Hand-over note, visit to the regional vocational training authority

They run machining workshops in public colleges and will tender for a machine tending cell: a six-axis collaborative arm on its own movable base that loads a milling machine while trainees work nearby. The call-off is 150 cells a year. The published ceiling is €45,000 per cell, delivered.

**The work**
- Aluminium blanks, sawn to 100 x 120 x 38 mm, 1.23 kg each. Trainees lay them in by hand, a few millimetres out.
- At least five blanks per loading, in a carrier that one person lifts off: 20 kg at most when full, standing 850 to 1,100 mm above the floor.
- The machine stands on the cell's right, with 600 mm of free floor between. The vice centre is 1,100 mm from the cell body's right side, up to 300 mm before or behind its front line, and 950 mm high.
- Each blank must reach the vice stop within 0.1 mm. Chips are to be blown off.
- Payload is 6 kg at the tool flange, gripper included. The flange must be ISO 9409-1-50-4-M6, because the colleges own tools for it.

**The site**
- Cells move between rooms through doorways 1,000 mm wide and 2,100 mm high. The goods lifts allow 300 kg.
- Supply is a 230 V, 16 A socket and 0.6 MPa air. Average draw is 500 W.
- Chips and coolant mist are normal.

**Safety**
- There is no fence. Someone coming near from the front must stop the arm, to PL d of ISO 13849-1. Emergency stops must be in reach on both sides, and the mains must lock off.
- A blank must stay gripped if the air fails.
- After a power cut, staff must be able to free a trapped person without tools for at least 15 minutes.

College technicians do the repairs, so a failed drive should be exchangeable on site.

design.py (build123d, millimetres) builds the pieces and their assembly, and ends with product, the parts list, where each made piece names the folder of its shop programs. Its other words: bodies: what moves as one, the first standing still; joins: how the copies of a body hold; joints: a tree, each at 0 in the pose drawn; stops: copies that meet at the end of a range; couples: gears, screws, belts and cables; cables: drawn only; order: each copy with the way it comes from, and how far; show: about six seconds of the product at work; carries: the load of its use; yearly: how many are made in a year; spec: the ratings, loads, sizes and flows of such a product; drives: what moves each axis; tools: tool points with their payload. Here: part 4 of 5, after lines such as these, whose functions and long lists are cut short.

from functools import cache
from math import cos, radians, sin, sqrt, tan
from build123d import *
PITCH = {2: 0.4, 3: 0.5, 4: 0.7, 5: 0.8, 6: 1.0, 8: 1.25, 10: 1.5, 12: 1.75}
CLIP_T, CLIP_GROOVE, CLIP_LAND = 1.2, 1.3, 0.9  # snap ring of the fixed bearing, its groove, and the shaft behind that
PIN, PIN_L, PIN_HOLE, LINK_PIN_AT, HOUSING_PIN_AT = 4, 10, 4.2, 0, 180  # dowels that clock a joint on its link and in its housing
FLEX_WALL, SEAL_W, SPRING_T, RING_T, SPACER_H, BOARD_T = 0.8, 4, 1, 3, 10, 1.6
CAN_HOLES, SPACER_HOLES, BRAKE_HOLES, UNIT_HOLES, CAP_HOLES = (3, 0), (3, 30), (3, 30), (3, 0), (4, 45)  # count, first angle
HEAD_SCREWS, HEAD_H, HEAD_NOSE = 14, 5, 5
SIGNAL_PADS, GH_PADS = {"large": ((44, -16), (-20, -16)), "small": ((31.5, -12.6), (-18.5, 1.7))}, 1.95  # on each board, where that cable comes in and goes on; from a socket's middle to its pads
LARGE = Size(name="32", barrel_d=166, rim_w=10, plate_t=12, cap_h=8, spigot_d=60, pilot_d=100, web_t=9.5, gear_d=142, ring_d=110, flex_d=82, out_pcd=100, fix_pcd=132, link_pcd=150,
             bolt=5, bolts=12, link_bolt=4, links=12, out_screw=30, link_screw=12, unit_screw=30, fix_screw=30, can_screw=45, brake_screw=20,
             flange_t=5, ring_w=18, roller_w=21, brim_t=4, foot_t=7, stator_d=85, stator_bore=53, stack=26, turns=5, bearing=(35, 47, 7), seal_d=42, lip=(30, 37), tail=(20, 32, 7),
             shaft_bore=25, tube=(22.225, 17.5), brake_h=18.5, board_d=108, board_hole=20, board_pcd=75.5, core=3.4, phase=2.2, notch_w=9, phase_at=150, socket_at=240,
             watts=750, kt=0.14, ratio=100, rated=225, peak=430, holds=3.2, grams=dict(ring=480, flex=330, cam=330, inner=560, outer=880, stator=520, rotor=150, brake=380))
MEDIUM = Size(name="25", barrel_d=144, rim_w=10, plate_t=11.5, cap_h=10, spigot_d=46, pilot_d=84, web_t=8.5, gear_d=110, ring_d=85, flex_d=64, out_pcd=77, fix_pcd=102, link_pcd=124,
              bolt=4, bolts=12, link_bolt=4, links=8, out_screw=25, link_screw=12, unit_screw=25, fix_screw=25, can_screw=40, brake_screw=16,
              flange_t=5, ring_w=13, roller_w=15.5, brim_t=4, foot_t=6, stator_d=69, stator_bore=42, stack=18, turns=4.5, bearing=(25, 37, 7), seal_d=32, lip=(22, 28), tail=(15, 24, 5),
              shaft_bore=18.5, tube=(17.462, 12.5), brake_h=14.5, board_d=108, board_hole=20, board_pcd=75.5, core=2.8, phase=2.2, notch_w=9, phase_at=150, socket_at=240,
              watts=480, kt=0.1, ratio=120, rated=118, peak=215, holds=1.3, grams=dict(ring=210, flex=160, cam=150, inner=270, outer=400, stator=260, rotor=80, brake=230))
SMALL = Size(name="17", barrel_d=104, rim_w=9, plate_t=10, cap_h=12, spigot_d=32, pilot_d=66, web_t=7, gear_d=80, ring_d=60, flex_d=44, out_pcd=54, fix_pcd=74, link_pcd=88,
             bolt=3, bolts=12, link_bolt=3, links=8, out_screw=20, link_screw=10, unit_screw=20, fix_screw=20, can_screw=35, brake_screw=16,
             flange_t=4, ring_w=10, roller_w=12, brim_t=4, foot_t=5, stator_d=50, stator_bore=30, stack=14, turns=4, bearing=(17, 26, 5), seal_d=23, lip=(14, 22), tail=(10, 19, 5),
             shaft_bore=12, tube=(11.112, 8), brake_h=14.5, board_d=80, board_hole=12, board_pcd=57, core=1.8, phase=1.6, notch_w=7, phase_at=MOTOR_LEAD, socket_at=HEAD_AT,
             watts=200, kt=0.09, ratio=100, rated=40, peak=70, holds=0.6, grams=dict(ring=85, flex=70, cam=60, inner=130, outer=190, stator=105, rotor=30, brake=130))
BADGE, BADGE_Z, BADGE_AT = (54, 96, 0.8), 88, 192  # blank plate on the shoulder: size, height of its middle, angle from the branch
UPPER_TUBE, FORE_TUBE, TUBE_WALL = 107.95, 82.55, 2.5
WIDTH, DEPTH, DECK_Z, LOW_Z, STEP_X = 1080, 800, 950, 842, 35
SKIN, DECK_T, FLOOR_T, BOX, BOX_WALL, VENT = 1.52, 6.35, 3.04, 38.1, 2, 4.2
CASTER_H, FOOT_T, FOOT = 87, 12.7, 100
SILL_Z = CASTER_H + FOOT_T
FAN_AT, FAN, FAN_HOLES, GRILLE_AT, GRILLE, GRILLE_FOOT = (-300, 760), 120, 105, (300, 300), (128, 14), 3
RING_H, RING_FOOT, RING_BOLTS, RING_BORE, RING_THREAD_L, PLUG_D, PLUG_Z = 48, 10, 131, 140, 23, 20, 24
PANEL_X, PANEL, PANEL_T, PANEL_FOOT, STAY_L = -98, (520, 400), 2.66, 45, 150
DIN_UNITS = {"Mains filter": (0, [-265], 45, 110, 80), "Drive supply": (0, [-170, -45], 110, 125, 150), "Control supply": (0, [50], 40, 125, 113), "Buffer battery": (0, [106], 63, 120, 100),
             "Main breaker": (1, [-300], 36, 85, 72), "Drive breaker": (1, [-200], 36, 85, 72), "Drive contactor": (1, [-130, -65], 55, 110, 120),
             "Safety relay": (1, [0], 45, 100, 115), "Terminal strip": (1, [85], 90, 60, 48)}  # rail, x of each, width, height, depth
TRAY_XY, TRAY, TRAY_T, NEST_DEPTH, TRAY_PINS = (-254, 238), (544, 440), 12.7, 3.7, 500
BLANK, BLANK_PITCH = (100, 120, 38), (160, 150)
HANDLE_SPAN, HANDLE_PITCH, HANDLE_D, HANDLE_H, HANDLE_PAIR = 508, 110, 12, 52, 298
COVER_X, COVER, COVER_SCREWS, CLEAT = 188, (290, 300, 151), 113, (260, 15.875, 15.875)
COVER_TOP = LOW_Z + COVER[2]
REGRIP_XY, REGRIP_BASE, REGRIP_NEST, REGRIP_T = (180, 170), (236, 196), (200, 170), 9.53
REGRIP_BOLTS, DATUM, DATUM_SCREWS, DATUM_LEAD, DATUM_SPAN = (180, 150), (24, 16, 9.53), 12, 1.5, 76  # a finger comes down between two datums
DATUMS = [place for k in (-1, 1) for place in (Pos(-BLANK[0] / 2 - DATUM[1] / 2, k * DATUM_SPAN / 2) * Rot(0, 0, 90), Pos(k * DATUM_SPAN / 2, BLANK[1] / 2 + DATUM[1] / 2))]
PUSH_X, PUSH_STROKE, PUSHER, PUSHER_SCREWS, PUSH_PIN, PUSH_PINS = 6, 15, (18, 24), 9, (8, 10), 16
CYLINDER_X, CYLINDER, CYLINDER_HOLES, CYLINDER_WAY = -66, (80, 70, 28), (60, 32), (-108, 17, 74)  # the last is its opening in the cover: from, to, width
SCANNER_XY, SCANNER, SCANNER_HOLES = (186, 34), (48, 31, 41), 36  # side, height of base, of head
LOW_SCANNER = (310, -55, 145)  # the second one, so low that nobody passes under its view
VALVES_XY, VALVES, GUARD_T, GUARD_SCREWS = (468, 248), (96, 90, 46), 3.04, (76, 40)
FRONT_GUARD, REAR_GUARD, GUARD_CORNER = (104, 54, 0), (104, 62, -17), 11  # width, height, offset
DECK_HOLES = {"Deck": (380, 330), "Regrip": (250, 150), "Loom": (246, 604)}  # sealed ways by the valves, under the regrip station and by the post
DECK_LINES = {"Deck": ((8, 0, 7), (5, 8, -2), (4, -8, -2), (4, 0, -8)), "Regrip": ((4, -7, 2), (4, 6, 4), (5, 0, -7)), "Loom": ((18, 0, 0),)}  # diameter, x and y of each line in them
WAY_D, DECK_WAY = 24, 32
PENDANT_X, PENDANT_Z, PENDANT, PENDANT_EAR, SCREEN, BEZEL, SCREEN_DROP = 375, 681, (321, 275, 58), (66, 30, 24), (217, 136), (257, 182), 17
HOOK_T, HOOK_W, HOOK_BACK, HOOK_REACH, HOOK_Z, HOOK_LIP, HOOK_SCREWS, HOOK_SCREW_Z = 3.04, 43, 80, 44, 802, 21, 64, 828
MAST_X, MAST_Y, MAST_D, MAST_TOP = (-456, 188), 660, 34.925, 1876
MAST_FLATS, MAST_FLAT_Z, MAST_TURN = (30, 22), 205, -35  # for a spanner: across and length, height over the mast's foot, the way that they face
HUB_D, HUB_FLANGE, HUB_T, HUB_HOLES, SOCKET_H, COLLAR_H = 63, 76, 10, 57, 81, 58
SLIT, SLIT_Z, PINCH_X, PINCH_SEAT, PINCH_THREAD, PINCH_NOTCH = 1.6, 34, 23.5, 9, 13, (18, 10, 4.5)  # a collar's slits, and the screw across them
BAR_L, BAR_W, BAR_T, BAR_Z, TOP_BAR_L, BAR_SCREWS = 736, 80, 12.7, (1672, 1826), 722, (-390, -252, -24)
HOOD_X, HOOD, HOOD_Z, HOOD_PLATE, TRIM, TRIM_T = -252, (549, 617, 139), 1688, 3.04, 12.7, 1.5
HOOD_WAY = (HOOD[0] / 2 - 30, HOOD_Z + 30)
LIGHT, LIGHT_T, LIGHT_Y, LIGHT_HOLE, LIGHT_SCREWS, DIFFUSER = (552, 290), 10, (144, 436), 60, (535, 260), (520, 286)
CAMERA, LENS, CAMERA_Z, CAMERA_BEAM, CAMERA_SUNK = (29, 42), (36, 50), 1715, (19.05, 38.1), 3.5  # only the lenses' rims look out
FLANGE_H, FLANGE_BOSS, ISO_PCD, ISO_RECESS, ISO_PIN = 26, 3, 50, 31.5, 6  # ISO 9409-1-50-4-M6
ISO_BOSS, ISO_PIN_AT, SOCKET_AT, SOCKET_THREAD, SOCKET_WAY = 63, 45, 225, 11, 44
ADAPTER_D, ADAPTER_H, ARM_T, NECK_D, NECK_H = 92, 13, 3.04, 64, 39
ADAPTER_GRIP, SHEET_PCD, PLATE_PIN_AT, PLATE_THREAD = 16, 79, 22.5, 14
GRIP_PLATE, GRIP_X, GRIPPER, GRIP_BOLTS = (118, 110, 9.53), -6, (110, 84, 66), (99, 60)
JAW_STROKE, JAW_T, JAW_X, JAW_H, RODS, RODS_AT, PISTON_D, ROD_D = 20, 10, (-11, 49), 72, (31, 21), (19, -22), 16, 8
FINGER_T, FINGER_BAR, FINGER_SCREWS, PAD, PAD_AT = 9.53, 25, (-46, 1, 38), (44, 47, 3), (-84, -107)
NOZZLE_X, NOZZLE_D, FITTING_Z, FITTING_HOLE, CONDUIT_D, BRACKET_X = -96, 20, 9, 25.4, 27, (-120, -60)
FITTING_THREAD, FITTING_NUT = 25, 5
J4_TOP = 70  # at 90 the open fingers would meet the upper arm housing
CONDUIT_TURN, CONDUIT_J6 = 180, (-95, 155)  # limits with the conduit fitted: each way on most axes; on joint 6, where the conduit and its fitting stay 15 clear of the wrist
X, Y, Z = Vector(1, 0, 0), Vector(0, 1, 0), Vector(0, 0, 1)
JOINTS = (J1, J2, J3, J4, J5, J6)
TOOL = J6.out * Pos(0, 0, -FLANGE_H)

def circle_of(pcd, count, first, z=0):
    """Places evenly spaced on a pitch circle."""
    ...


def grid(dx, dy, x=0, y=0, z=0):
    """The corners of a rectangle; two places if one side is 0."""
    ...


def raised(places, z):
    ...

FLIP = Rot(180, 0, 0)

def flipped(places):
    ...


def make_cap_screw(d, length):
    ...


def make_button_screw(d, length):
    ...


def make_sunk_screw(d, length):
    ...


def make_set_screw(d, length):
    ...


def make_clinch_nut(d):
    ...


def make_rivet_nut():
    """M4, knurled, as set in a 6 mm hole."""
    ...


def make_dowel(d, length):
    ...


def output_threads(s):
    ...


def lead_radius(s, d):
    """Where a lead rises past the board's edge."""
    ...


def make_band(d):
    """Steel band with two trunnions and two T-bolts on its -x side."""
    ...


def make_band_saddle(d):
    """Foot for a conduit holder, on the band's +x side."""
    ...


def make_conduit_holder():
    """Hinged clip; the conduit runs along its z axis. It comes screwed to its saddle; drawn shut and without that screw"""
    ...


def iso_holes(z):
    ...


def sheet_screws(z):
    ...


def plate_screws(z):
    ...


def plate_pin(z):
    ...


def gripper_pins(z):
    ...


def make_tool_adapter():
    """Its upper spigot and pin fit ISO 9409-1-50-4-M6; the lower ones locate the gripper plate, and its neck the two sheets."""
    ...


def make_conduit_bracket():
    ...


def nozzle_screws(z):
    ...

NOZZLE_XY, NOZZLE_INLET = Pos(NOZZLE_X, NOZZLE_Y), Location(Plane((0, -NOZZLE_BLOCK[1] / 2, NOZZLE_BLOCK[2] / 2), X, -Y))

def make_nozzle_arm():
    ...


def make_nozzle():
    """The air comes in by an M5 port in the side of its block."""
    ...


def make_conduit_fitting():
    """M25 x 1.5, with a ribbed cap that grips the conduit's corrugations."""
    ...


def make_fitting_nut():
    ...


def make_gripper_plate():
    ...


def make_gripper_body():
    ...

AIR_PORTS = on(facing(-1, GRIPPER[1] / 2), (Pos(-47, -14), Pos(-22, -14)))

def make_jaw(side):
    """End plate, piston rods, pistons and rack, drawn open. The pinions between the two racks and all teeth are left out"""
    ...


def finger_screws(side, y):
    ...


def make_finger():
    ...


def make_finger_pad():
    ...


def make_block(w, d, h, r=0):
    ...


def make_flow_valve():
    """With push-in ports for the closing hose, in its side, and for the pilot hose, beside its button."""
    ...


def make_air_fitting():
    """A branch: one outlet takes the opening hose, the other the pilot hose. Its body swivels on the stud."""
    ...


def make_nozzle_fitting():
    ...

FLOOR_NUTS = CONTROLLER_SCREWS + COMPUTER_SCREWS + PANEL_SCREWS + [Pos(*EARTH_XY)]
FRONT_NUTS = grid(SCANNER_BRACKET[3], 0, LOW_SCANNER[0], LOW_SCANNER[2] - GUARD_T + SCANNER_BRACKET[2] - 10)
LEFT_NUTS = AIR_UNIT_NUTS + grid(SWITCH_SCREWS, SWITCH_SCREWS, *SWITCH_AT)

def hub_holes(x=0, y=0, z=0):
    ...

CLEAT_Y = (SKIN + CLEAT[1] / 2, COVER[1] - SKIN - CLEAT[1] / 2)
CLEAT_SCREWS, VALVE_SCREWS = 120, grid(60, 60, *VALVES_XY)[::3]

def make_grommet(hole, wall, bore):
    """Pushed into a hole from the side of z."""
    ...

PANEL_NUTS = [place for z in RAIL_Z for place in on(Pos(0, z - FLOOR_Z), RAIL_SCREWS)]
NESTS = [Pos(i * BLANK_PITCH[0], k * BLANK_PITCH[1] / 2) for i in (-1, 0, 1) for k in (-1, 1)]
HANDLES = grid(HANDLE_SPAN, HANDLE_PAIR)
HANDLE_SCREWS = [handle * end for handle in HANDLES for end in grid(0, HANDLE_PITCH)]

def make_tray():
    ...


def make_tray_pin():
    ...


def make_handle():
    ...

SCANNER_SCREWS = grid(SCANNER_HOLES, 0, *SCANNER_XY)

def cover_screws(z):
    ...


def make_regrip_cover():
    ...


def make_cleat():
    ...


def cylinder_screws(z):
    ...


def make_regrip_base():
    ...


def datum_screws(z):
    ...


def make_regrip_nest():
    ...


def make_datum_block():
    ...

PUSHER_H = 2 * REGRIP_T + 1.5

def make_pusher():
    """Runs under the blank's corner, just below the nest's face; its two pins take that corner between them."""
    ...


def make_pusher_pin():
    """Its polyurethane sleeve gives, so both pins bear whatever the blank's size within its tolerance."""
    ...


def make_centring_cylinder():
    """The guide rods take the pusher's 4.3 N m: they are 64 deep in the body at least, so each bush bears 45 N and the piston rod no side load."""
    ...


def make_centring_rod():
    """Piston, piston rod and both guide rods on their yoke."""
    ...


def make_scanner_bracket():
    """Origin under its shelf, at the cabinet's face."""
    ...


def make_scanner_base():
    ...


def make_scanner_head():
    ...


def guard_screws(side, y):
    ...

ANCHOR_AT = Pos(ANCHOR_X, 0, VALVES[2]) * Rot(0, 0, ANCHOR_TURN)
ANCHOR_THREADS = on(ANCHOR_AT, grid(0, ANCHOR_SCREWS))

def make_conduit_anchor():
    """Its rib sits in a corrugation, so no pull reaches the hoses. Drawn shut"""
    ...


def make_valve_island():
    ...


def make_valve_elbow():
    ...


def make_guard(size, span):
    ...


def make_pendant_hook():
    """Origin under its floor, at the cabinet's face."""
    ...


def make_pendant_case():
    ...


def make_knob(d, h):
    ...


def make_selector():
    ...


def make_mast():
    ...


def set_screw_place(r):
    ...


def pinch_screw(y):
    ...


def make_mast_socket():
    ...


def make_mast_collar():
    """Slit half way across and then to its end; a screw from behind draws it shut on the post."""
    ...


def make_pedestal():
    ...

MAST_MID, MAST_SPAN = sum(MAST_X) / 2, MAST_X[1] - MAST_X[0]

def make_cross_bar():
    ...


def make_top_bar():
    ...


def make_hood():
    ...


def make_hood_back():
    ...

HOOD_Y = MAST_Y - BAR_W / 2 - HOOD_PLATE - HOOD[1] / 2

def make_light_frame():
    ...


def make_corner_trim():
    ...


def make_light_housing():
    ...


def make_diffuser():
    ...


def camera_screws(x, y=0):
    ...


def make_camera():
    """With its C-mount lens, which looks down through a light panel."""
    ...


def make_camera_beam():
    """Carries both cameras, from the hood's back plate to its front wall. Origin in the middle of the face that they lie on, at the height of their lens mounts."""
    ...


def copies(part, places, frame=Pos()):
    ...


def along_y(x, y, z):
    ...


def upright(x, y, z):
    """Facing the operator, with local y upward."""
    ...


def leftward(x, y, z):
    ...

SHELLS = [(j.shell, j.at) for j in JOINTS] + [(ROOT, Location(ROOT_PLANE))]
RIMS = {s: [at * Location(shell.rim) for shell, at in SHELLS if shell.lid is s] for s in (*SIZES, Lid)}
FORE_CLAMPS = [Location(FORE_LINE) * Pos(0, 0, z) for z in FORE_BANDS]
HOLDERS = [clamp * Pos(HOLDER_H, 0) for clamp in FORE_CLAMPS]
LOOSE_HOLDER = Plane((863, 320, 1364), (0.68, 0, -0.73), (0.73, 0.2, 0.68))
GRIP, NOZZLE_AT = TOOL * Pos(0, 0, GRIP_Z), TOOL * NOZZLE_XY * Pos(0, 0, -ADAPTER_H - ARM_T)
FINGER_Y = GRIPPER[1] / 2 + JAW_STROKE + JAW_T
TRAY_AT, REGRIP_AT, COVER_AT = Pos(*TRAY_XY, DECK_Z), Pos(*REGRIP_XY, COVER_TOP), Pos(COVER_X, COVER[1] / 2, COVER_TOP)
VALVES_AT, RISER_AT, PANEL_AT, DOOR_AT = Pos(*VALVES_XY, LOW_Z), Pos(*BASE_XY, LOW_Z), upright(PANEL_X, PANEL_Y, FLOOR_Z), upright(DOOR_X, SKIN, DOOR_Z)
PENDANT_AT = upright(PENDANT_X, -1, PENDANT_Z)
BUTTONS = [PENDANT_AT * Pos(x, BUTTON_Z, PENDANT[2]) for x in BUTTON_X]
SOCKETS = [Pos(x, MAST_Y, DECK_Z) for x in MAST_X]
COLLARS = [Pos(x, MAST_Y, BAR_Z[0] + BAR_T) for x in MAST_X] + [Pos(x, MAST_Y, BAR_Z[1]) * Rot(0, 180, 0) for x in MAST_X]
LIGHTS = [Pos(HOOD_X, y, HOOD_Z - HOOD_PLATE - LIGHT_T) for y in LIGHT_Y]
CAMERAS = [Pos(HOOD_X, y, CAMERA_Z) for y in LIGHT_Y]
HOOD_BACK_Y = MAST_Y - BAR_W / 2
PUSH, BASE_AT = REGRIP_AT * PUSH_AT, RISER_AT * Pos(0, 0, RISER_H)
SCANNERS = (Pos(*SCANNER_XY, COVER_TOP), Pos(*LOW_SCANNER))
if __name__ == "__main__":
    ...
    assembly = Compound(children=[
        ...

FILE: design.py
        *copies(make_band(FORE_TUBE), FORE_CLAMPS),  # Forearm band
        *copies(make_band_saddle(FORE_TUBE), FORE_CLAMPS),  # Forearm band saddle
        *copies(make_conduit_holder(), HOLDERS),  # Conduit holder
        LOOSE_HOLDER * make_conduit_holder(),  # Conduit clip-1

        TOOL * make_tool_adapter(),  # Tool adapter-1
        *copies(make_dowel(ISO_PIN, 14), circle_of(ISO_PCD, 1, ISO_PIN_AT, -7), TOOL),  # Tool pin
        TOOL * make_conduit_bracket(),  # Conduit bracket-1
        TOOL * Pos(NOZZLE_X, 0, FITTING_Z + ARM_T) * make_conduit_fitting(),  # Conduit fitting-1
        TOOL * Pos(NOZZLE_X, 0, FITTING_Z - FITTING_NUT) * make_fitting_nut(),  # Fitting nut-1
        TOOL * Pos(0, 0, -ADAPTER_H - 2 * ARM_T) * make_nozzle_arm(),  # Nozzle arm-1
        NOZZLE_AT * make_nozzle(),  # Nozzle-1
        NOZZLE_AT * NOZZLE_INLET * make_nozzle_fitting(),  # Nozzle fitting-1
        *copies(make_button_screw(3, 8), flipped(nozzle_screws(-ARM_T)), NOZZLE_AT),  # Nozzle screw
        *copies(make_button_screw(4, 16), flipped(sheet_screws(-ADAPTER_H - 2 * ARM_T)), TOOL),  # Bracket screw
        GRIP * make_gripper_plate(),  # Gripper plate-1
        *copies(make_cap_screw(6, 25), flipped(iso_holes(-ADAPTER_GRIP)), TOOL),  # Tool screw
        *copies(make_cap_screw(5, 16), flipped(plate_screws(5.5)), GRIP),  # Gripper plate screw
        *copies(make_dowel(PIN, PIN_L), plate_pin(GRIP_PLATE[2] - PIN_L / 2) + gripper_pins(-PIN_L / 2), GRIP),  # Gripper pin
        GRIP * make_gripper_body(),  # Gripper body-1
        *copies(make_cap_screw(5, 75), flipped(grid(*GRIP_BOLTS, GRIP_X, z=-GRIPPER[2])), GRIP),  # Gripper screw
        GRIP * make_jaw(-1),  # Front jaw-1
        GRIP * make_jaw(1),  # Rear jaw-1
        *copies(make_finger(), (upright(0, -FINGER_Y, 0), upright(0, FINGER_Y + FINGER_T, 0)), GRIP),  # Finger
        *copies(make_finger_pad(), (upright(PAD_AT[0], PAD[2] - FINGER_Y, PAD_AT[1]), upright(PAD_AT[0], FINGER_Y, PAD_AT[1])), GRIP),  # Finger pad
        *copies(make_button_screw(5, 16), finger_screws(-1, FINGER_Y + FINGER_T) + finger_screws(1, FINGER_Y + FINGER_T), GRIP),  # Finger screw
        GRIP * AIR_PORTS[0] * make_flow_valve(),  # Flow valve-1
        GRIP * AIR_PORTS[1] * make_air_fitting(),  # Air fitting-1

        TRAY_AT * make_tray(),  # Tray-1
        *copies(make_tray_pin(), grid(TRAY_PINS, 0), TRAY_AT),  # Tray pin
        *copies(make_handle(), raised(HANDLES, TRAY_T), TRAY_AT),  # Tray handle
        *copies(make_cap_screw(5, 16), flipped(raised(HANDLE_SCREWS, 5.5)), TRAY_AT),  # Handle screw
        *copies(make_block(*BLANK), raised(NESTS, TRAY_T - NEST_DEPTH), TRAY_AT),  # Blank

        COVER_AT * make_regrip_cover(),  # Regrip cover-1
        *[Pos(COVER_X, y, LOW_Z) * make_cleat() for y in CLEAT_Y],  # Cleat
        *copies(make_cap_screw(4, 16), [place for y in CLEAT_Y for place in grid(CLEAT_SCREWS, 0, COVER_X, y, LOW_Z + CLEAT[2] - 5.5)]),  # Cleat screw
        *copies(make_button_screw(4, 10), cover_screws(CLEAT[2] / 2 - COVER[2]), COVER_AT),  # Cover screw
        REGRIP_AT * make_regrip_base(),  # Regrip base-1
        REGRIP_AT * Pos(0, 0, REGRIP_T) * make_regrip_nest(),  # Regrip nest-1
        *copies(make_button_screw(5, 20), flipped(grid(*REGRIP_BOLTS, z=-SKIN)), REGRIP_AT),  # Regrip screw
        *copies(make_datum_block(), raised(DATUMS, 2 * REGRIP_T), REGRIP_AT),  # Datum block
        *copies(make_cap_screw(4, 12), datum_screws(2 * REGRIP_T + DATUM[2] - 4.5), REGRIP_AT),  # Datum screw
        PUSH * make_centring_cylinder(),  # Centring cylinder-1
        PUSH * make_centring_rod(),  # Centring rod-1
        *copies(make_cap_screw(4, 35), flipped(cylinder_screws(-CYLINDER[2])), PUSH),  # Cylinder screw
        PUSH * Pos(PUSH_X, 0, -2) * make_pusher(),  # Pusher-1
        *copies(make_cap_screw(3, 20), grid(PUSHER_SCREWS, 0, PUSH_X, z=PUSHER_H - 8), PUSH),  # Pusher screw
        *copies(make_pusher_pin(), grid(0, PUSH_PINS, PUSH_X, z=PUSHER_H - 2), PUSH),  # Pusher pin
        *copies(make_clinch_nut(4), flipped(FRONT_NUTS), upright(0, SKIN, 0)),  # Front nut
        Pos(LOW_SCANNER[0], 0, LOW_SCANNER[2] - GUARD_T) * make_scanner_bracket(),  # Scanner bracket-1
        *copies(make_button_screw(4, 8), raised(FRONT_NUTS, SKIN + GUARD_T), upright(0, SKIN, 0)),  # Scanner bracket screw
        *copies(make_scanner_base(), SCANNERS),  # Scanner base
        *copies(make_scanner_head(), raised(SCANNERS, SCANNER[1])),  # Scanner head
        *[scanner * upright(13, -SCANNER[0] / 2, 7) * make_knob(5, 2) for scanner in SCANNERS],  # Scanner lamp
        *copies(make_button_screw(3, 8), flipped(raised(SCANNER_SCREWS, COVER_TOP - SKIN) + grid(SCANNER_HOLES, 0, *LOW_SCANNER[:2], LOW_SCANNER[2] - GUARD_T))),  # Scanner screw

        VALVES_AT * make_valve_island(),  # Valve island-1
        *copies(make_valve_elbow(), [leftward(-VALVES[0] / 2, y, 22) for y in (-20, 25)], VALVES_AT),  # Valve elbow
        *copies(make_cap_screw(5, 30), raised(VALVE_SCREWS, LOW_Z + VALVES[2] - 22)),  # Valve screw
        VALVES_AT * ANCHOR_AT * make_conduit_anchor(),  # Conduit anchor-1
        *copies(make_button_screw(4, 10), raised(ANCHOR_THREADS, 3), VALVES_AT),  # Anchor screw
        VALVES_AT * upright(0, -VALVES[1] / 2, 0) * make_guard(FRONT_GUARD, GUARD_SCREWS[0]),  # Front guard-1
        VALVES_AT * upright(0, VALVES[1] / 2 + GUARD_T, 0) * make_guard(REAR_GUARD, GUARD_SCREWS[1]),  # Rear guard-1
        *copies(make_button_screw(4, 10), guard_screws(-1, VALVES[1] / 2 + GUARD_T) + guard_screws(1, VALVES[1] / 2 + GUARD_T), VALVES_AT),  # Guard screw

        Pos(PENDANT_X, 0, HOOK_Z) * make_pendant_hook(),  # Pendant hook-1
        *copies(make_rivet_nut(), grid(HOOK_SCREWS, 0), upright(PENDANT_X, SKIN, HOOK_SCREW_Z)),  # Hook nut
        *copies(make_button_screw(4, 16), grid(HOOK_SCREWS, 0), upright(PENDANT_X, -HOOK_T, HOOK_SCREW_Z)),  # Hook screw
        PENDANT_AT * make_pendant_case(),  # Pendant-1
        PENDANT_AT * Pos(0, -SCREEN_DROP, PENDANT[2] - 4) * make_block(*SCREEN, 2, 1),  # Pendant screen-1
        BUTTONS[0] * make_knob(38, 22),  # Pendant stop button-1
        BUTTONS[1] * make_knob(23, 5),  # Pendant red lamp-1
        BUTTONS[2] * make_selector(),  # Pendant selector-1
        BUTTONS[3] * make_knob(22, 5),  # Pendant green lamp-1

        Pos(MAST_X[1], MAST_Y, LOW_Z) * make_pedestal(),  # Pedestal-1
        *copies(make_cap_screw(6, 16), flipped(hub_holes(MAST_X[1], MAST_Y, LOW_Z - DECK_T))),  # Pedestal screw
        *copies(make_mast_socket(), SOCKETS),  # Mast socket
        *[socket * Rot(0, 0, MAST_TURN) * make_mast() for socket in SOCKETS],  # Mast
        *copies(make_mast_collar(), COLLARS),  # Mast collar
        *copies(make_cap_screw(6, 16), hub_holes(z=HUB_T), SOCKETS[0]),  # Deck screw
        *copies(make_cap_screw(6, 20), [hub * place for hub in SOCKETS[1:] + COLLARS for place in hub_holes(z=HUB_T)]),  # Hub screw
        *[socket * set_screw_place(MAST_D / 2 + 12) * make_set_screw(8, 12) for socket in SOCKETS],  # Mast set screw
        *[collar * pinch_screw(PINCH_SEAT) * make_cap_screw(5, 20) for collar in COLLARS],  # Collar screw
        *[Pos(MAST_MID, MAST_Y, z) * make_cross_bar() for z in BAR_Z],  # Cross bar
        Pos(MAST_MID, MAST_Y, MAST_TOP) * make_top_bar(),  # Top bar-1
        *copies(make_sunk_screw(8, 25), [Pos(x, MAST_Y, MAST_TOP + BAR_T) for x in MAST_X]),  # Top bar screw
        Pos(HOOD_X, HOOD_Y, HOOD_Z + HOOD[2]) * make_hood(),  # Hood-1
        upright(HOOD_X, HOOD_BACK_Y, 0) * make_hood_back(),  # Hood back-1
        along_y(HOOD_X + HOOD_WAY[0], HOOD_BACK_Y, HOOD_WAY[1]) * make_grommet(WAY_D, HOOD_PLATE, 18.5),  # Hood grommet-1
        Pos(HOOD_X, HOOD_Y, HOOD_Z - HOOD_PLATE) * make_light_frame(),  # Light frame-1
        *[Pos(HOOD_X + k * (HOOD[0] / 2 + TRIM_T), HOOD_Y - HOOD[1] / 2 - TRIM_T, HOOD_Z - HOOD_PLATE) * Rot(0, 0, 45 + 45 * k) * make_corner_trim() for k in (-1, 1)],  # Corner trim
        *copies(make_cap_screw(5, 12), [upright(x, HOOD_BACK_Y - HOOD_PLATE, z + BAR_T / 2) for x in BAR_SCREWS for z in BAR_Z]),  # Hood screw
        *copies(make_clinch_nut(4), [light * place for light in LIGHTS for place in grid(*LIGHT_SCREWS, z=LIGHT_T + HOOD_PLATE)]),  # Light nut
        Pos(HOOD_X + CAMERA[0] / 2, HOOD_Y, CAMERA_Z) * make_camera_beam(),  # Camera beam-1
        *copies(make_camera(), CAMERAS),  # Camera
        *copies(make_cap_screw(3, 20), [camera * place for camera in CAMERAS for place in camera_screws(CAMERA[0] / 2 + CAMERA_BEAM[0] - CAMERA_SUNK)]),  # Camera screw
        *copies(make_light_housing(), LIGHTS),  # Light panel
        *copies(make_diffuser(), LIGHTS),  # Light diffuser
        *copies(make_button_screw(4, 16), [light * place for light in LIGHTS for place in flipped(grid(*LIGHT_SCREWS))]),  # Light screw
    ])


# ================================================================ pieces
AL, CAST_AL, SHEET_AL, STEEL, SHEET = "aluminium 6061-T6", "aluminium A356", "aluminium 5052-H32", "mild steel S235", "steel DC01"
CABINET_GREY, ARM_GREY, BLACK, BRIGHT = "#8d918f paint", "#737d80 paint", "#17191b plastic", "aluminium"


def made(names, material, finish):
    return {name: {"folder": name.lower().replace(" ", "_"), "material": material, "finish": finish} for name in names}


def bought(name, material, finish, grams, threads=(), **more):
    return {"bought": name, "material": material, "finish": finish, "grams": grams, **({"threads": list(threads)} if threads else {}), **more}


def threads(places, d, depth, male=False):
    return [{"male": male, "d": d, "pitch": PITCH[d], "from": list(place.position), "to": list((place * Pos(0, 0, -depth)).position)} for place in places]


WELDED = {"Tall post": 2, "Short post": 2, "Step post": 2, "Base rail": 2, "Upper rail": 2, "Low rail": 2, "Cross rail": 6, "Outrigger": 2, "Caster plate": 4, "Upper deck": 1, "Lower deck": 1}
SKINS = ("Front skin", "Back skin", "Left skin", "Right skin", "Step skin", "Floor", "Door frame", "Door")
# The screws in the joints are of class 12.9. Those in the arm and the tool are set with medium threadlocker, but not those of the ABS caps.
SCREWS = {"Tie screw": "ISO4762 M5x60", "Rail screw": "ISO7380 M4x6", "Stay screw": "ISO7380 M6x12", "Regulator screw": "ISO7380 M4x8", "Floor screw": "ISO7380 M5x8", "Earth screw": "ISO7380 M5x8", "Fan screw": "ISO7380 M4x12",
          "Stop screw": "ISO4762 M4x16", "Switch screw": "ISO7380 M4x10", "Anchor screw": "ISO7380 M4x10", "Collar screw": "ISO4762 M5x20", "Base washer": "ISO7089 M10",
          "Plate bolt": "ISO10642 M10x25", "Riser bolt": "ISO4762 M8x40", "Base pin": "ISO2338 8x20", "Base bolt": "ISO4762 M10x30", "Tube screw": "ISO4026 M5x8", "Board screw": "ISO7380 M3x6",
          "Head screw": "ISO4762 M2x10", "Link pin": "ISO2338 4x10", "Housing pin": "ISO2338 4x10", "Tool pin": "ISO2338 6x14", "Nozzle screw": "ISO7380 M3x8", "Tool screw": "ISO4762 M6x25", "Gripper screw": "ISO4762 M5x75",
          "Bracket screw": "ISO7380 M4x16", "Gripper plate screw": "ISO4762 M5x16", "Gripper pin": "ISO2338 4x10",
          "Finger screw": "ISO7380 M5x16", "Handle screw": "ISO4762 M5x16", "Cleat screw": "ISO4762 M4x16", "Cover screw": "ISO7380 M4x10",
          "Regrip screw": "ISO7380 M5x20", "Datum screw": "ISO4762 M4x12", "Cylinder screw": "ISO4762 M4x35", "Pusher screw": "ISO4762 M3x20", "Scanner screw": "ISO7380 M3x8",
          "Valve screw": "ISO4762 M5x30", "Guard screw": "ISO7380 M4x10", "Hook screw": "ISO7380 M4x16", "Pedestal screw": "ISO4762 M6x16", "Hub screw": "ISO4762 M6x20",
          "Mast set screw": "ISO4026 M8x12", "Top bar screw": "ISO10642 M8x25", "Hood screw": "ISO4762 M5x12", "Camera screw": "ISO4762 M3x20", "Light screw": "ISO7380 M4x16",
          "Deck screw": "ISO4762 M6x16", "Floor nut": "CLINCH M5", "Plate nut": "CLINCH M4", "Light nut": "CLINCH M4", "Side nut": "CLINCH M4", "Grille nut": "CLINCH M4",
          "Front nut": "CLINCH M4", "Scanner bracket screw": "ISO7380 M4x8"}
BEARINGS = {(35, 47, 7): "ball bearing 6807-2Z, 35 x 47 x 7", (25, 37, 7): "BEARING 6805", (17, 26, 5): "BEARING 6803", (20, 32, 7): "BEARING 6804", (15, 24, 5): "BEARING 6802", (10, 19, 5): "BEARING 6800"}
GRIPPER_NAME = "wide-opening gripper, a pneumatic cylinder with four 16 mm pistons and rack and pinion that keep the jaws centred, 40 mm stroke, 0.6 MPa, with two reed switches"
CYLINDER_NAME, VALVES_NAME = "guided pneumatic cylinder 20 x 15 with two 10 mm guide rods in four bronze bushes, 0.6 MPa", "valve island, five 5/2 valves 24 V 1 W"
STOP_NAME, SWITCH_NAME = "surface-mounting emergency stop button, twist to release, with open guard collar and moulded lead, two NC contacts 24 V", "main switch for a padlock, two poles, 230 V 25 A, IP65"
FITTING_NAME = "conduit fitting NW 23, M25 x 1.5"
PENDANT_NAME, SCANNER_NAME, LIGHT_NAME = "teach pendant 10.1 inch, 24 V 12 W, with emergency stop and enabling switch", "safety laser scanner 24 V 4 W, PL d, with two OSSD outputs", "LED panel light 24 V 30 W with camera hole"


def joint_pieces(s):
    g = s.grams
    gear = f"strain wave reducer, silk-hat unit size {s.name}, {s.ratio}:1, aligned on its own crossed roller bearing"
    motor, brake = f"frameless brushless motor {s.stator_d} x {s.stack}, 48 V {s.watts} W, {s.kt} N m/A", f"spring-applied disc brake, coil 24 V 12 W, {s.holds} N m"
    listed = {
        "Rigid ring": bought(gear, "ductile iron", "steel", g["ring"]),
        "Flexspline": bought(gear, "steel", "steel", g["flex"]),
        "Wave generator": bought(gear, "steel", "steel", g["cam"]),
        "Output bearing inner": bought(gear, "steel", "steel", g["inner"], threads(output_threads(s), s.bolt, 2 * s.bolt + 2)),
        "Output bearing outer": bought(gear, "steel", "steel", g["outer"], threads(circle_of(s.fix_pcd, *s.bolt_holes, s.z_brim), s.bolt, s.z_brim - s.z_unit)),
        "Stator": bought(motor, "steel", "copper", g["stator"]),
        "Rotor": bought(motor, "steel", "blackened steel", g["rotor"]),
        "Brake": bought(brake, "steel", "blackened steel", g["brake"]),
        "Brake disc": bought(brake, "steel", "steel", round(g["brake"] / 10)),
        **{f"Shaft bearing {ring}": {"bought": BEARINGS[s.bearing], "material": "steel", "finish": "steel"} for ring in ("inner", "outer")},
        "Tail bearing inner": {"bought": BEARINGS[s.tail]}, "Tail bearing outer": {"bought": BEARINGS[s.tail]},
        "Shaft seal": bought(f"shaft seal {s.journal} x {s.seal_d} x {SEAL_W}, NBR", "rubber NBR", "black rubber", 2),
        "Bore seal": bought(f"shaft seal {s.lip_d} x {s.lip_seat} x {SEAL_W}, NBR", "rubber NBR", "black rubber", 1.5),
        "Snap ring": bought(f"snap ring for a {s.journal} mm shaft, {CLIP_T} thick", "spring steel", "blackened steel", s.journal / 20, flexible=True),
        "Wave spring": bought(f"wave spring washer for a {s.bearing_d} mm bearing, free height 2.5", "spring steel", "blackened steel", 1),
        "Motor encoder ring": bought(f"magnetic pole ring {2 * s.head_r + HEAD_NOSE:g} mm", "steel", "dark grey plastic", s.journal / 2),
        "Output encoder ring": bought(f"magnetic nonius ring {2 * s.head_r - 9:g} mm, 19 bit absolute", "steel", "dark grey plastic", s.tail_bore / 2),
        "Encoder head": bought(f"dual encoder read head 5 V 0.3 W with non-volatile turn counter, side lead and JST GH plug, for size {s.name}", "PBT-GF30", BLACK, 3),
        "Gap seal": bought(f"face seal ring {s.barrel_d - 1} mm, NBR with PTFE lip", "rubber NBR", "black rubber", s.barrel_d / 10),
        "Output screw": {"bought": f"ISO4762 M{s.bolt}x{s.out_screw}"}, "Housing screw": {"bought": f"ISO4762 M{s.bolt}x{s.fix_screw}"},
        "Link screw": {"bought": f"ISO4762 M{s.link_bolt}x{s.link_screw}"}, "Reducer screw": {"bought": f"ISO4762 M3x{s.unit_screw}"},
        "Brake screw": {"bought": f"ISO4762 M3x{s.brake_screw}"}, "Motor screw": {"bought": f"ISO4762 M3x{s.can_screw}"}}
    return {**{f"{name} {s.name}": piece for name, piece in listed.items()},
            **made([f"{name} {s.name}" for name in ("Output flange", "Cable tube", "Motor housing", "End shield", "Brake housing")], AL, BRIGHT),
            **made([f"Motor shaft {s.name}"], "alloy steel 42CrMo4", "steel")}


def band_pieces(name, d, *holders):
    clamp = f"twin T-bolt band clamp {d:.0f} mm with rubber liner and conduit holder"
    return {f"{name} band liner": bought(clamp, "rubber EPDM", "black rubber", d / 3), f"{name} band": bought(clamp, "stainless steel 304", "stainless steel", d),
            f"{name} band saddle": bought(clamp, "stainless steel 304", "stainless steel", 25), **{holder: bought(clamp, "PA6", BLACK, 30) for holder in holders}}


pieces = {
    **made(WELDED, STEEL, CABINET_GREY), **made(SKINS, SHEET, CABINET_GREY), **made(("Tie bar", "Door hook", "Door stiffener", "Pendant hook"), STEEL, CABINET_GREY),
    **made(["Regrip cover"], SHEET, CABINET_GREY), **made(["Mounting plate"], "galvanised steel DX51D", "zinc steel"),
    **made(("Hood", "Hood back", "Light frame"), SHEET_AL, "#6c706e paint"), **made(["Camera beam"], AL, "#6c706e paint"), **made(["Corner trim"], "aluminium 6063-T6", "#25282a paint"),
    **made(("Conduit bracket", "Nozzle arm", "Front guard", "Rear guard", "Scanner bracket"), SHEET_AL, BRIGHT),
    **made(("Arm plate", "Riser", "Tool adapter", "Gripper plate", "Finger", "Cleat", "Regrip base", "Regrip nest", "Pedestal", "Mast socket", "Mast collar", "Cross bar", "Top bar"), AL, BRIGHT),
    **made(("Base ring", "Tool flange", "Tray"), AL, "#18191b anodised"), **made(("Datum block", "Pusher"), "stainless steel 303", "stainless steel"), **made(["Mast"], "steel C45", "chrome"),
    **made([shell.name for shell, _ in SHELLS], CAST_AL, ARM_GREY), **made(("Upper arm tube", "Forearm tube"), AL, ARM_GREY),
    **made([f"Cap {lid.name}" for lid in RIMS], "ABS", BLACK), **made([f"Cap gasket {lid.name}" for lid in RIMS], "foam", "black rubber"),  # closed-cell EPDM
    **made(["Finger pad"], "rubber NBR", "grey rubber"), **made(("Large drive board", "Small drive board"), "FR4", "green"),
    **joint_pieces(LARGE), **joint_pieces(MEDIUM), **joint_pieces(SMALL), **band_pieces("Upper", UPPER_TUBE), **band_pieces("Forearm", FORE_TUBE, "Conduit holder"),
    **{name: {"bought": size} for name, size in SCREWS.items()},
    "Cap screw": {"bought": "ISO7380 M3x10", "finish": "blackened steel"},
    "Motor plug": bought("in-line plug and socket MR60, three poles, 30 A, 60 A peak", "PA6 V0", "#e0b414 plastic", 12),
    "Shoulder plate": bought(f"self-adhesive blank plate {BADGE[0]} x {BADGE[1]}", "PC", "#24292d plastic", 5),
    "Board spacer": bought("hexagon spacer M3 x 10, male and female", "brass", "brass", 2, threads([Pos()], 3, 6, True) + threads([Pos(0, 0, SPACER_H)], 3, 6)),
    "Base plug": bought("angled M20 hybrid connector with panel socket, 48 V 40 A, earth and five signal pins of 3 A", "zinc", "nickel", 140, [{"male": True, "d": PLUG_D, "pitch": 1.5, "from": [0, 0, 0], "to": [0, 0, -12]}]),
    "Tool socket": bought("M8 panel connector, eight pins, 24 V 1.5 A and bus", "brass", "nickel", 6, [{"male": True, "d": 8, "pitch": 1, "from": [0, 0, 0], "to": [0, 0, -8]}]),
    "Caster": bought("levelling caster, 250 kg, M12 stud", "aluminium A380", "#d8d2c0 paint", 750, threads([Pos(0, 0, SILL_Z)], 12, FOOT_T, True)),
    "Door latch": bought("snap-in flush slide latch", "PA6", "#2c2f30 plastic", 25),
    "Status bar": bought("snap-in LED status bar 24 V 5 W", "PC", "#ffa514 plastic", 110),

    "Stop button": bought(STOP_NAME, "PA6", "#e0b414 plastic", 50), "Stop knob": bought(STOP_NAME, "PA6", "#a01818 plastic", 10),
    "Main switch": bought(SWITCH_NAME, "PA6 V0", "#e0b414 plastic", 150), "Main switch handle": bought(SWITCH_NAME, "PA6", "#a01818 plastic", 25),
    "Filter grille": bought("filter grille 120 mm with mat, IP54", "ABS V0", "grey plastic", 70), "Lanyard eye": bought("weld-on eye", "steel", "steel", 7),
    "Dust cap": bought("dust cap for the base socket, on its cord", "rubber NBR", "black rubber", 6),
    "Lead gland": bought("snap-in cable gland for a 5 mm cable", "PA6", "grey plastic", 7),
    "Cable gland": bought("snap-in cable gland M20 for a 14 mm cable", "PA6", "grey plastic", 12),
    "Mains cord gland": bought("snap-in cable gland M20 with strain relief for a 10 mm cord", "PA6", "grey plastic", 12),
    "Post grommet": bought("grommet for a 22.5 mm hole", "rubber EPDM", "black rubber", 4), "Hood grommet": bought("grommet for a 24 mm hole", "rubber EPDM", "black rubber", 3),
    "Earth lock washer": bought("serrated lock washer DIN 6798 A 5.3", "spring steel", "zinc steel", 0.3), "Earth lug": bought("crimp ring terminal M5 for 2.5 mm2", "copper", "nickel", 2),
    "Air bulkhead": bought("snap-in bulkhead fitting for 10 mm hose", "PBT-GF30", "grey plastic", 10),
    **{f"{name} grommet": bought("split sealing grommet IP65 for a 32 mm hole in 6 mm plate, lines of " + ", ".join(f"{line[0]}" for line in lines) + " mm", "rubber EPDM", "black rubber", 10) for name, lines in DECK_LINES.items()},
    "Earth tab": bought("weld-on earth tab for a 6.3 mm plug", "steel", "steel", 1),
    **{name: bought("blind rivet nut M4", "steel", "zinc steel", 1.5, threads([Pos(0, 0, -4)], 4, 6)) for name in ("Hook nut", "Stop nut")},
    "Stay": bought("hexagon spacer M6 x 150, female at both ends", "steel", "zinc steel", 95, threads([FLIP, Pos(0, 0, STAY_L)], 6, 14)),
    "Tray pin": bought("hardened locating pin 8 x 12 with an M6 shank", "steel", "blackened steel", 6, threads([Pos()], 6, 6, True)),
    "End stop": bought("snap-on end stop for TS 35", "PA6 V0", "grey plastic", 8),
    "DIN rail": bought("top-hat rail TS 35 x 7.5, 480 long", "steel", "zinc steel", 160),
    "Main breaker": bought("two-pole circuit breaker 230 V 16 A", "PA6 V0", "white plastic", 220),
    "Mains filter": bought("mains filter 230 V 16 A", "steel", "zinc steel", 350),
    "Drive supply": bought("power supply 230 V to 48 V 960 W, 1440 W for 4 s, for parallel use", "aluminium", BRIGHT, 2470),
    "Control supply": bought("power supply 230 V to 24 V 240 W", "aluminium", BRIGHT, 900),
    "Buffer battery": bought("DC UPS 24 V 6 A with start button and a built-in LiFePO4 battery of 33 Wh, with its protection and thermistor", "aluminium", BRIGHT, 800),
    "Drive breaker": bought("two-pole DC circuit breaker 48 V 30 A, curve K", "PA6 V0", "white plastic", 250),
    "Drive contactor": bought("safety contactor 48 V DC 63 A with mirror contact, coil 24 V", "PA6 V0", "grey plastic", 900),
    "Safety relay": bought("configurable two-channel safety relay 24 V 5 W, PL e, with delayed, pulse-tested outputs and feedback loop", "PA6 V0", "#e0b414 plastic", 280),
    "Terminal strip": bought("terminal blocks with fuses and earth clamp, 32 A", "PA6 V0", "grey plastic", 260),
    "Filter regulator": bought("air filter regulator with lockable shut-off valve and drain, 0.6 MPa", "aluminium", "light grey paint", 350),
    "Dump valve": bought("monitored two-channel safety exhaust valve with soft start, 24 V 2 W", "aluminium", "light grey paint", 600),
    "Controller": bought(f"built-in robot controller 24 V 40 W, 24 inputs, 24 outputs, precharge, brake chopper and safety-rated joint limits, locked at {CONDUIT_TURN} degrees each way, on J6 at {CONDUIT_J6[0]} to {CONDUIT_J6[1]} and on J4 at {J4_TOP} upward",
                         "steel", "dark grey paint", 4500),
    "Vision computer": bought("fanless vision computer 24 V 45 W", "aluminium", "black paint", 2200),
    "Fan": bought("fan 120 x 38, 24 V 5 W", "PBT-GF30", BLACK, 260, threads(flipped(grid(FAN_HOLES, FAN_HOLES)), 4, 38)),
    "Conduit clip": bought("hinged conduit holder NW 23", "PA6", BLACK, 30),
    "Conduit fitting": bought(FITTING_NAME, "PA6", BLACK, 25, [{"male": True, "d": FITTING_THREAD, "pitch": 1.5, "from": [0, 0, 0], "to": [0, 0, -ARM_T - FITTING_NUT]}]),
    "Fitting nut": bought("lock nut M25 x 1.5", "PA6-GF30", BLACK, 3, [{"male": False, "d": FITTING_THREAD, "pitch": 1.5, "from": [0, 0, 0], "to": [0, 0, FITTING_NUT]}]),
    "Conduit anchor": bought("conduit clamp NW 23 with strain relief rib", "PA6-GF30", BLACK, 15),
    "Pusher pin": bought("stop pin 8 x 10 with a polyurethane sleeve and an M4 shank", "stainless steel 304", "light grey plastic", 3, threads([Pos()], 4, 6, True)),
    "Nozzle": bought("air blow nozzle with mounting block and M5 side port", "aluminium", "white paint", 70, threads(flipped(nozzle_screws(0)), 3, 9) + threads([NOZZLE_INLET], 5, 8)),
    "Nozzle fitting": bought("push-in fitting M5 for 4 mm hose", "brass", "nickel", 4, threads([Pos()], 5, 5, True)),
    "Gripper body": bought(GRIPPER_NAME, "aluminium", BRIGHT, 700, threads(AIR_PORTS, 5, 8)),
    "Front jaw": bought(GRIPPER_NAME, "aluminium", BRIGHT, 190, threads(finger_screws(-1, FINGER_Y), 5, JAW_T)),
    "Rear jaw": bought(GRIPPER_NAME, "aluminium", BRIGHT, 190, threads(finger_screws(1, FINGER_Y), 5, JAW_T)),
    "Flow valve": bought("pilot check valve M5, pilot ratio 3 to 1, with two 4 mm push-in ports, flow control and hand release", "PBT-GF30", "#b4201c plastic", 12, threads([Pos()], 5, 5, True)),
    "Air fitting": bought("swivelling push-in Y branch M5 for two 4 mm hoses", "brass", "nickel", 9, threads([Pos()], 5, 5, True)),
    "Tray handle": bought("bow handle 12 x 110, M5", "stainless steel 304", "chrome", 160, threads(flipped(grid(0, HANDLE_PITCH)), 5, 12)),
    "Blank": bought("sawn blank 100 x 120 x 38", "aluminium", BRIGHT, 1230, prop=True),
    "Centring cylinder": bought(CYLINDER_NAME, "aluminium", BRIGHT, 380),
    "Centring rod": bought(CYLINDER_NAME, "stainless steel 304", "stainless steel", 340, threads(grid(PUSHER_SCREWS, 0, PUSH_X, z=-2), 3, 8)),
    "Scanner base": bought(SCANNER_NAME, "aluminium", "#e0b414 paint", 90, threads(flipped(grid(SCANNER_HOLES, 0)), 3, 8)), "Scanner head": bought(SCANNER_NAME, "PC", BLACK, 40),
    "Scanner lamp": bought(SCANNER_NAME, "PC", "#2cf08c plastic", 0.1),
    "Valve island": bought(VALVES_NAME, "aluminium", "light grey paint", 650, threads(guard_screws(-1, VALVES[1] / 2) + guard_screws(1, VALVES[1] / 2) + ANCHOR_THREADS, 4, 10)),
    "Valve elbow": bought(VALVES_NAME, "PBT-GF30", BLACK, 15),
    "Pendant": bought(PENDANT_NAME, "PC-ABS", "#1d2224 plastic", 1400), "Pendant screen": bought(PENDANT_NAME, "glass", "#b9c4f5 plastic", 150),
    "Pendant stop button": bought(PENDANT_NAME, "PA6", "#a01818 plastic", 20), "Pendant red lamp": bought(PENDANT_NAME, "PC", "#ff2a3c plastic", 5),
    "Pendant selector": bought(PENDANT_NAME, "PA6", BLACK, 10), "Pendant green lamp": bought(PENDANT_NAME, "PC", "#2cf08c plastic", 5),
    "Camera": bought("industrial camera 20 megapixel 24 V 4 W with C-mount lens", "aluminium", "black paint", 190, threads(camera_screws(CAMERA[0] / 2), 3, 6)),
    "Light panel": bought(LIGHT_NAME, "aluminium", "#25282a paint", 1500), "Light diffuser": bought(LIGHT_NAME, "acrylic", "#ffffff plastic", 520),
}


# ================================================================ bodies and joins
def each(name, *numbers):
    """Copies of a piece: 1 to n, or first to last."""
    first, last = (1, *numbers)[-2:]
    return [f"{name}-{k}" for k in range(first, last + 1)]


def own(j, name, count=1):
    """The copies in one joint of a piece that has a version for each size."""
    return each(f"{name} {j.size.name}", (j.nth - 1) * count + 1, j.nth * count)


def one(j, name):
    return own(j, name)[0]


def common(number, name, count):
    """The copies in one housing of a piece that all sizes share."""
    return each(name, (number - 1) * count + 1, number * count)


def board(j):
    return f"Large drive board-{j.number}" if j.number < 4 else f"Small drive board-{j.nth}"


def lid_of(j):
    return own(j, "Cap gasket") + own(j, "Cap") + common(j.number, "Cap screw", CAP_HOLES[0])


ROOT_LID = ["Cap gasket root-1", "Cap root-1", *common(7, "Cap screw", CAP_HOLES[0])]
bodies = {
    "cabinet": ["Front skin-1"],
    "shoulder": ["Shoulder plate-1", "Motor plug-1"],
    "upper arm": ["Upper arm tube-1", *each("Motor plug", 2, 3), *each("Tube screw", 2), *each("Upper band liner", 2), *each("Upper band", 2), "Upper band saddle-1"],
    "forearm": ["Forearm root-1", "Forearm tube-1", "Conduit clip-1", *ROOT_LID, *each("Tube screw", 3, 4), *[c for name in ("Forearm band liner", "Forearm band", "Forearm band saddle", "Conduit holder") for c in each(name, 2)]],
    "wrist 1": [], "wrist 2": [],
    "tool": [*[f"{name}-1" for name in ("Tool flange", "Tool socket", "Tool adapter", "Tool pin", "Conduit bracket", "Conduit fitting", "Fitting nut", "Nozzle arm", "Nozzle", "Nozzle fitting", "Gripper plate", "Gripper body", "Flow valve", "Air fitting")],
             *each("Nozzle screw", 2), *each("Gripper pin", 3), *[c for name in ("Tool screw", "Bracket screw", "Gripper plate screw", "Gripper screw") for c in each(name, 4)]],
    "front jaw": ["Front jaw-1", "Finger-1", "Finger pad-1", *each("Finger screw", 3)],
    "rear jaw": ["Rear jaw-1", "Finger-2", "Finger pad-2", *each("Finger screw", 4, 6)],
    "pusher": ["Centring rod-1", "Pusher-1", *each("Pusher screw", 2), *each("Pusher pin", 2)],
}
DRIVEN = ("Base ring-1", "Shoulder housing-1", "Forearm root-1", "Wrist 2 housing-1", "Wrist 3 housing-1", "Tool flange-1")
joins = []
for j, link in zip(JOINTS, DRIVEN):
    bolts, link_dowel, housing_dowel = j.size.bolts, f"Link pin-{j.number}", f"Housing pin-{j.number}"
    bodies[j.driven] += [*[one(j, name) for name in ("Output flange", "Cable tube", "Bore seal", "Rigid ring", "Output bearing inner", "Tail bearing inner", "Output encoder ring")],
                         *own(j, "Output screw", bolts), *own(j, "Link screw", j.size.links), link_dowel]
    bodies[j.case] += [f"{j.shell.name}-1", board(j), *lid_of(j), *common(j.number, "Board spacer", 3), *common(j.number, "Board screw", 3), *common(j.number, "Head screw", 2), housing_dowel,
                       *[one(j, name) for name in ("Output bearing outer", "Flexspline", "Motor housing", "Shaft seal", "Stator", "Wave spring", "End shield", "Brake", "Brake housing", "Tail bearing outer", "Encoder head", "Gap seal")],
                       *own(j, "Shaft bearing outer", 2), *own(j, "Brake screw", 3), *own(j, "Motor screw", 3), *own(j, "Reducer screw", 3), *own(j, "Housing screw", bolts)]
    bodies[j.rotor] = [one(j, name) for name in ("Motor shaft", "Rotor", "Wave generator", "Snap ring", "Brake disc", "Motor encoder ring")] + own(j, "Shaft bearing inner", 2)
    # Retaining compound; a weak grade under the encoder rings, which are drawn off to change a brake.
    bonded = (("Cable tube", "Output flange"), ("Output encoder ring", "Cable tube"), ("Stator", "Motor housing"), ("Rotor", "Motor shaft"), ("Wave generator", "Motor shaft"), ("Motor encoder ring", "Motor shaft"))
    joins += [[one(j, a), one(j, b), "glue"] for a, b in bonded]
    joins += [[ring, one(j, "Motor shaft"), "press"] for ring in own(j, "Shaft bearing inner", 2)]
    joins += [[one(j, a), one(j, b), "press"] for a, b in (("Shaft seal", "Motor housing"), ("Bore seal", "Output flange"), ("Tail bearing outer", "Brake housing"))]
    joins += [[one(j, "Gap seal"), f"{j.shell.name}-1", "press"], [link_dowel, link, "press"], [housing_dowel, one(j, "Motor housing"), "press"], [one(j, "Snap ring"), one(j, "Motor shaft"), "snap"]]


def pairs(kind, *rows):
    return [[row[0], other, kind] for row in rows for other in row[1:]]


joins += pairs(  # MIG fillets on the frame, stitch and plug welds on the sheets, TIG on the hood
    "weld",
    *[(f"Tall post-{k}", f"Base rail-{k}", f"Upper rail-{k}", "Cross rail-1", "Cross rail-3", f"Caster plate-{k}") for k in (1, 2)],
    *[(f"Short post-{k}", f"Base rail-{k}", f"Low rail-{k}", "Cross rail-2", "Cross rail-6", f"Caster plate-{k + 2}") for k in (1, 2)],
    *[(f"Step post-{k}", f"Upper rail-{k}", f"Low rail-{k}", "Cross rail-4", "Cross rail-5") for k in (1, 2)],
    *[(f"Outrigger-{k}", "Cross rail-5", "Cross rail-6") for k in (1, 2)],
    ("Floor-1", *each("Base rail", 2)), ("Upper deck-1", *each("Upper rail", 2), "Cross rail-3", "Cross rail-4"), ("Lower deck-1", *each("Low rail", 2)), ("Step skin-1", "Upper deck-1", "Lower deck-1"),
    ("Left skin-1", *each("Tall post", 2), "Upper deck-1"), ("Right skin-1", *each("Short post", 2), "Lower deck-1"),
    *[(skin, f"Tall post-{k}", f"Short post-{k}", f"Base rail-{k}", "Upper deck-1", "Lower deck-1") for k, skin in ((1, "Front skin-1"), (2, "Back skin-1"))],
    ("Front skin-1", "Door frame-1", "Lanyard eye-2"), ("Door-1", *each("Door hook", 2), "Door stiffener-1", "Earth tab-1", "Lanyard eye-1"), ("Hood-1", "Hood back-1", "Light frame-1"), ("Camera beam-1", "Hood-1", "Hood back-1"))
joins += pairs("glue", ("Upper arm tube-1", "Upper arm housing-1", "Elbow housing-1"), ("Forearm tube-1", "Forearm root-1", "Wrist 1 housing-1"), ("Hood-1", *each("Corner trim", 2)), ("Shoulder housing-1", "Shoulder plate-1"),
               *[(f"Finger-{k}", f"Finger pad-{k}") for k in (1, 2)], *[(f"Light panel-{k}", f"Light diffuser-{k}") for k in (1, 2)])
joins += pairs("press", ("Tool adapter-1", "Tool pin-1"), ("Floor-1", *each("Floor nut", len(FLOOR_NUTS))), ("Mounting plate-1", *each("Plate nut", len(PANEL_NUTS))), ("Light frame-1", *each("Light nut", 8)),
               ("Left skin-1", *each("Side nut", len(LEFT_NUTS))), ("Back skin-1", *each("Grille nut", 4)), ("Front skin-1", *each("Front nut", len(FRONT_NUTS))), ("Riser-1", *each("Base pin", 4)), ("Gripper plate-1", "Gripper pin-1"), ("Gripper body-1", *each("Gripper pin", 2, 3)))
joins += pairs("press", ("Low rail-1", *each("Hook nut", 2)), ("Tall post-1", *each("Stop nut", 2)), ("Short post-1", *each("Stop nut", 3, 4)))  # rivet nuts, upset behind the tube's wall; drawn without that bulge
ON_RAIL = [[copy for name, (rail, xs, *_) in DIN_UNITS.items() if rail == k for copy in each(name, len(xs))] for k in (0, 1)]
ENTRIES = [f"{name} grommet-1" for name in DECK_HOLES]
joins += pairs("snap", ("Door-1", *each("Door latch", 2)), ("Front skin-1", "Status bar-1", "Lead gland-2"), ("Tall post-1", "Post grommet-1"), ("Short post-1", "Post grommet-2"), ("Hood back-1", "Hood grommet-1"), ("Lower deck-1", *ENTRIES),
               ("Left skin-1", "Mains cord gland-1", "Lead gland-1", "Air bulkhead-1"), ("Right skin-1", *each("Cable gland", 2), "Air bulkhead-2"),
               ("DIN rail-1", *ON_RAIL[0], *each("End stop", 4)), ("DIN rail-2", *ON_RAIL[1]))
joins += pairs("clamp", ("Upper arm tube-1", *each("Upper band liner", 2)), ("Forearm tube-1", *each("Forearm band liner", 2)),
               *[(f"{name} band-{k}", f"{name} band liner-{k}") for name in ("Upper", "Forearm") for k in (1, 2)], *[(f"Mast-{k}", f"Mast collar-{k}", f"Mast collar-{k + 2}") for k in (1, 2)])
joins += pairs("weld", ("Upper band-2", "Upper band saddle-1"), *[(f"Forearm band-{k}", f"Forearm band saddle-{k}") for k in (1, 2)])
# Tray, blanks and pendant lift off, and the door lifts out once its latches are drawn down; they have no joints
joins += pairs("rests", ("Tray-1", "Upper deck-1"), *[(blank, "Tray-1") for blank in each("Blank", 6)], ("Pendant-1", "Pendant hook-1"))

# ================================================================ motion
# The motors give 2.9, 1.25 and 0.5 N m and the reducers pass 78% of it. The peak is the reducer's limit, and takes 39 A in joints 1 and 2, 23 A in joint 3 and 10 A in the wrist.
# The brakes hold 323, 157 and 61 N m at the joint: more than the load, and less than the reducers' peak.
# The controller locks joint 4 at J4_TOP upward, so the open fingers stay clear of the upper arm.
# The ranges are those of the bare arm, and the encoders count turns. With the conduit fitted, the controller's safety-rated limits are locked at CONDUIT_TURN each way at most.
# Those of joint 6 are locked at CONDUIT_J6: the conduit rises beside the wrist, and the rest of the turn would take it into Wrist 2 housing. The work needs 0 to 60.
joints, couples, drives = [], [], []
for j in JOINTS:
    on_case = j.number > 2  # joints 1 and 2 carry their own motors round
    parent, child = (j.case, j.driven) if on_case else (j.driven, j.case)
    joints += [{"name": j.name, "type": "hinge", "on": parent, "moves": child, "at": j.origin, "axis": j.z, "range": list(j.limits)},
               {"name": j.rotor, "type": "hinge", "on": j.case, "moves": j.rotor, "at": j.origin, "axis": j.z}]
    turns = j.size.ratio + 1  # flexspline fixed, rigid ring driven
    couples += [{"follows": j.rotor, "drive": j.name, "ratio": turns if on_case else -turns, "between": [one(j, "Wave generator"), one(j, "Rigid ring" if on_case else "Flexspline")], "unit": True}]
    drives += [{"joint": j.name, "by": [one(j, "Stator"), one(j, "Rotor")], "rated": j.size.rated, "peak": j.size.peak, "speed": j.speed, "brake": True}]
joints += [{"name": name, "type": "slide", "on": "tool", "moves": name, "at": (GRIP * Pos(RODS_AT[0], 0, RODS_AT[1])).position, "axis": way, "range": [0, JAW_STROKE]} for name, way in (("front jaw", Y), ("rear jaw", -Y))]
joints += [{"name": "pusher", "type": "slide", "on": "cabinet", "moves": "pusher", "at": (PUSH * Pos(CYLINDER_X, 0, -CYLINDER[2] / 2)).position, "axis": -Plane(PUSH).x_dir, "range": [0, PUSH_STROKE]}]
couples += [{"follows": "rear jaw", "drive": "front jaw", "ratio": 1, "between": ["Rear jaw-1", "Front jaw-1"], "unit": True}]
SLIDES = (("front jaw", "Gripper body-1", "Front jaw-1", JAW_STROKE, 300), ("rear jaw", "Gripper body-1", "Rear jaw-1", JAW_STROKE, None), ("pusher", "Centring cylinder-1", "Centring rod-1", PUSH_STROKE, 115))
# Through the racks all four pistons work on one stroke: 300 N, which is 150 N at each jaw.
drives += [{"joint": name, "by": [body, rod], "rated": newtons, "peak": 1.2 * newtons, "speed": 100} for name, body, rod, _, newtons in SLIDES if newtons]
stops = [{"joint": name, "at": at, "between": [rod, body]} for name, body, rod, stroke, _ in SLIDES for at in (0, stroke)]


# ================================================================ cables
# Rails: 230 V 16 A from the mains cord, through Main switch, Main breaker and Mains filter, to the three supplies; its earth ends on Terminal strip, with leads to the cabinet's Earth lug and the door's Earth tab.
#   48 V 40 A (60 A for 4 s, to which Controller limits the six axes together): both Drive supplies in parallel, Drive breaker (30 A), both Drive contactors in series, Controller, arm cable, Base plug,
#   then from board to board through the cable tubes: two cores of 4 mm2 to joint 2, of 2.5 mm2 to joint 4, and of 1.3 mm2 behind each wrist board's 20 A fuse.
#   Beside them runs the signal cable, seven cores of AWG 26 on a JST GH plug of 1 A a pin: three for 24 V, the CAN pair, the release line and the enable line, in that order. The minus core of the 48 V is their return.
#   That 24 V is fused at 2.5 A (0.83 A a pin; tracks 2 wide), and carries 1.5 A for Tool socket and, in a stop, 0.5 A for the boards' logic. All three cables slide in a PTFE sleeve where a joint twists them.
#   The plugs pass the tubes: XT60 in size 32, XT30 in size 25, two 2 mm bullets in size 17, and the signal cable's JST GH, which goes first and end on.
#   24 V 10 A: Control supply, Terminal strip, then Vision computer, Fan, Status bar, lights and cameras; through Buffer battery (6 A), Controller with the pendant, Safety relay, the scanners and the arm's 24 V.
# Each drive board feeds its joint's stator (three-phase bridge, 40 A peak through Motor plug in joints 1 to 3, 10 A in the wrist), its brake (pulsed from the bus to 24 V mean, or fed by the release line) and its encoder head (5 V).
# The board of joint 6 passes 24 V, its return and the CAN pair on to Tool socket.
# Air at 0.6 MPa: Filter regulator, Dump valve, red hose, Valve island, then two hoses to Centring cylinder and, in the conduit with the reed switches' lead, two to the gripper and one to Nozzle.
#   Flow valve traps the air that closes the jaws, so a blank stays gripped when the air fails; its button lets go by hand.
#   To open, a pilot hose from Air fitting's second outlet lifts its check: at 3 to 1, 0.2 MPa in the opening line is enough against 0.6 MPa.
# Emergency stop (both stop buttons, the pendant's through Controller): the drives ramp down, and after 0.3 s Safety relay drops both contactors, Dump valve, the valves' 24 V and the enable line.
#   Without that line the gate drivers are shut down and the brake coils are cut, whatever the processors do. Safety relay reads back the contactors and Dump valve before each start.
# Protective stop (both outputs of either scanner): the same ramp, then Safety relay drops both contactors and the enable line; only the air stays on, and the next start is made by hand. The contactors are its two channels (category 3, PL d):
#   either takes the 48 V from bridges and brakes, even with the enable line bridged to 24 V. Test pulses find such a bridge, on the release line too, and bar the next start. Logic and encoders keep their power in both stops.
# Brake release, without drive power: with both contactors read back open, the pendant's selector on release and its enabling switch held, Safety relay puts 24 V on the release line, whatever the stop buttons and the scanners say.
#   That line feeds the coils (0.5 A, 22.5 V at joint 6) but no bridge. The board of the axis chosen on the pendant lifts its brake, and lets it close whenever the axis passes 10 degrees a second.
#   If the mains fails, Buffer battery keeps this working for 19 minutes (84 W).
def via(body, frame, point, way):
    frame = frame if isinstance(frame, Plane) else Plane(frame)
    return [body, list(frame.from_local_coords(point)), list((frame.from_local_coords(way) - frame.origin).normalized())]


def cable(d, finish, *through):
    return {"d": d, "finish": finish, "through": list(through)}


def fixed(d, finish, *rows):
    """A cable on the cabinet: rows of point and direction."""
    return cable(d, finish, *[via("cabinet", Plane.XY, row[:3], row[3:]) for row in rows])


def backward(points):
    return [[body, point, [-v for v in way]] for body, point, way in points[::-1]]


def bend(d):
    return 3.4 * d


def up_to_board(j, angle, d, z, start, plug, aside=0):
    """From the radius start at height z round the board's edge: down into a plug that stands so high, or sideways into one that lies."""
    s, r, side = j.size, bend(d), lead_radius(j.size, d)
    way = 1 if start < side else -1
    rows = [(start, z, way, 0), (side - way * r, z, way, 0), (side, z + r, 0, 1), (side, s.z_board - 2, 0, 1)]
    if plug is LYING:
        rows += [(side - r, s.z_board - 2 + r, -1, 0), (XT60_MOUTH, s.z_board - 2 + r, -1, 0)]
    else:
        x, top = side - plug / 8, s.z_board + BOARD_T + plug
        rows += [(x, top, 0, 1), (x - r, top + r, -1, 0), (x - 2 * r, top, 0, -1)] + ([(x - 2 * r, top - plug / 2, 0, -1)] if plug else [])
    return [via(j.case, j.at * Rot(0, 0, angle), (x, aside, z), (dx, 0, dz)) for x, z, dx, dz in rows]


def signal_socket(s, k):
    x, y = SIGNAL_PADS["small" if s is SMALL else "large"][k]
    return Vector(x - GH_PADS, y, s.z_board + BOARD_T + GH_H)
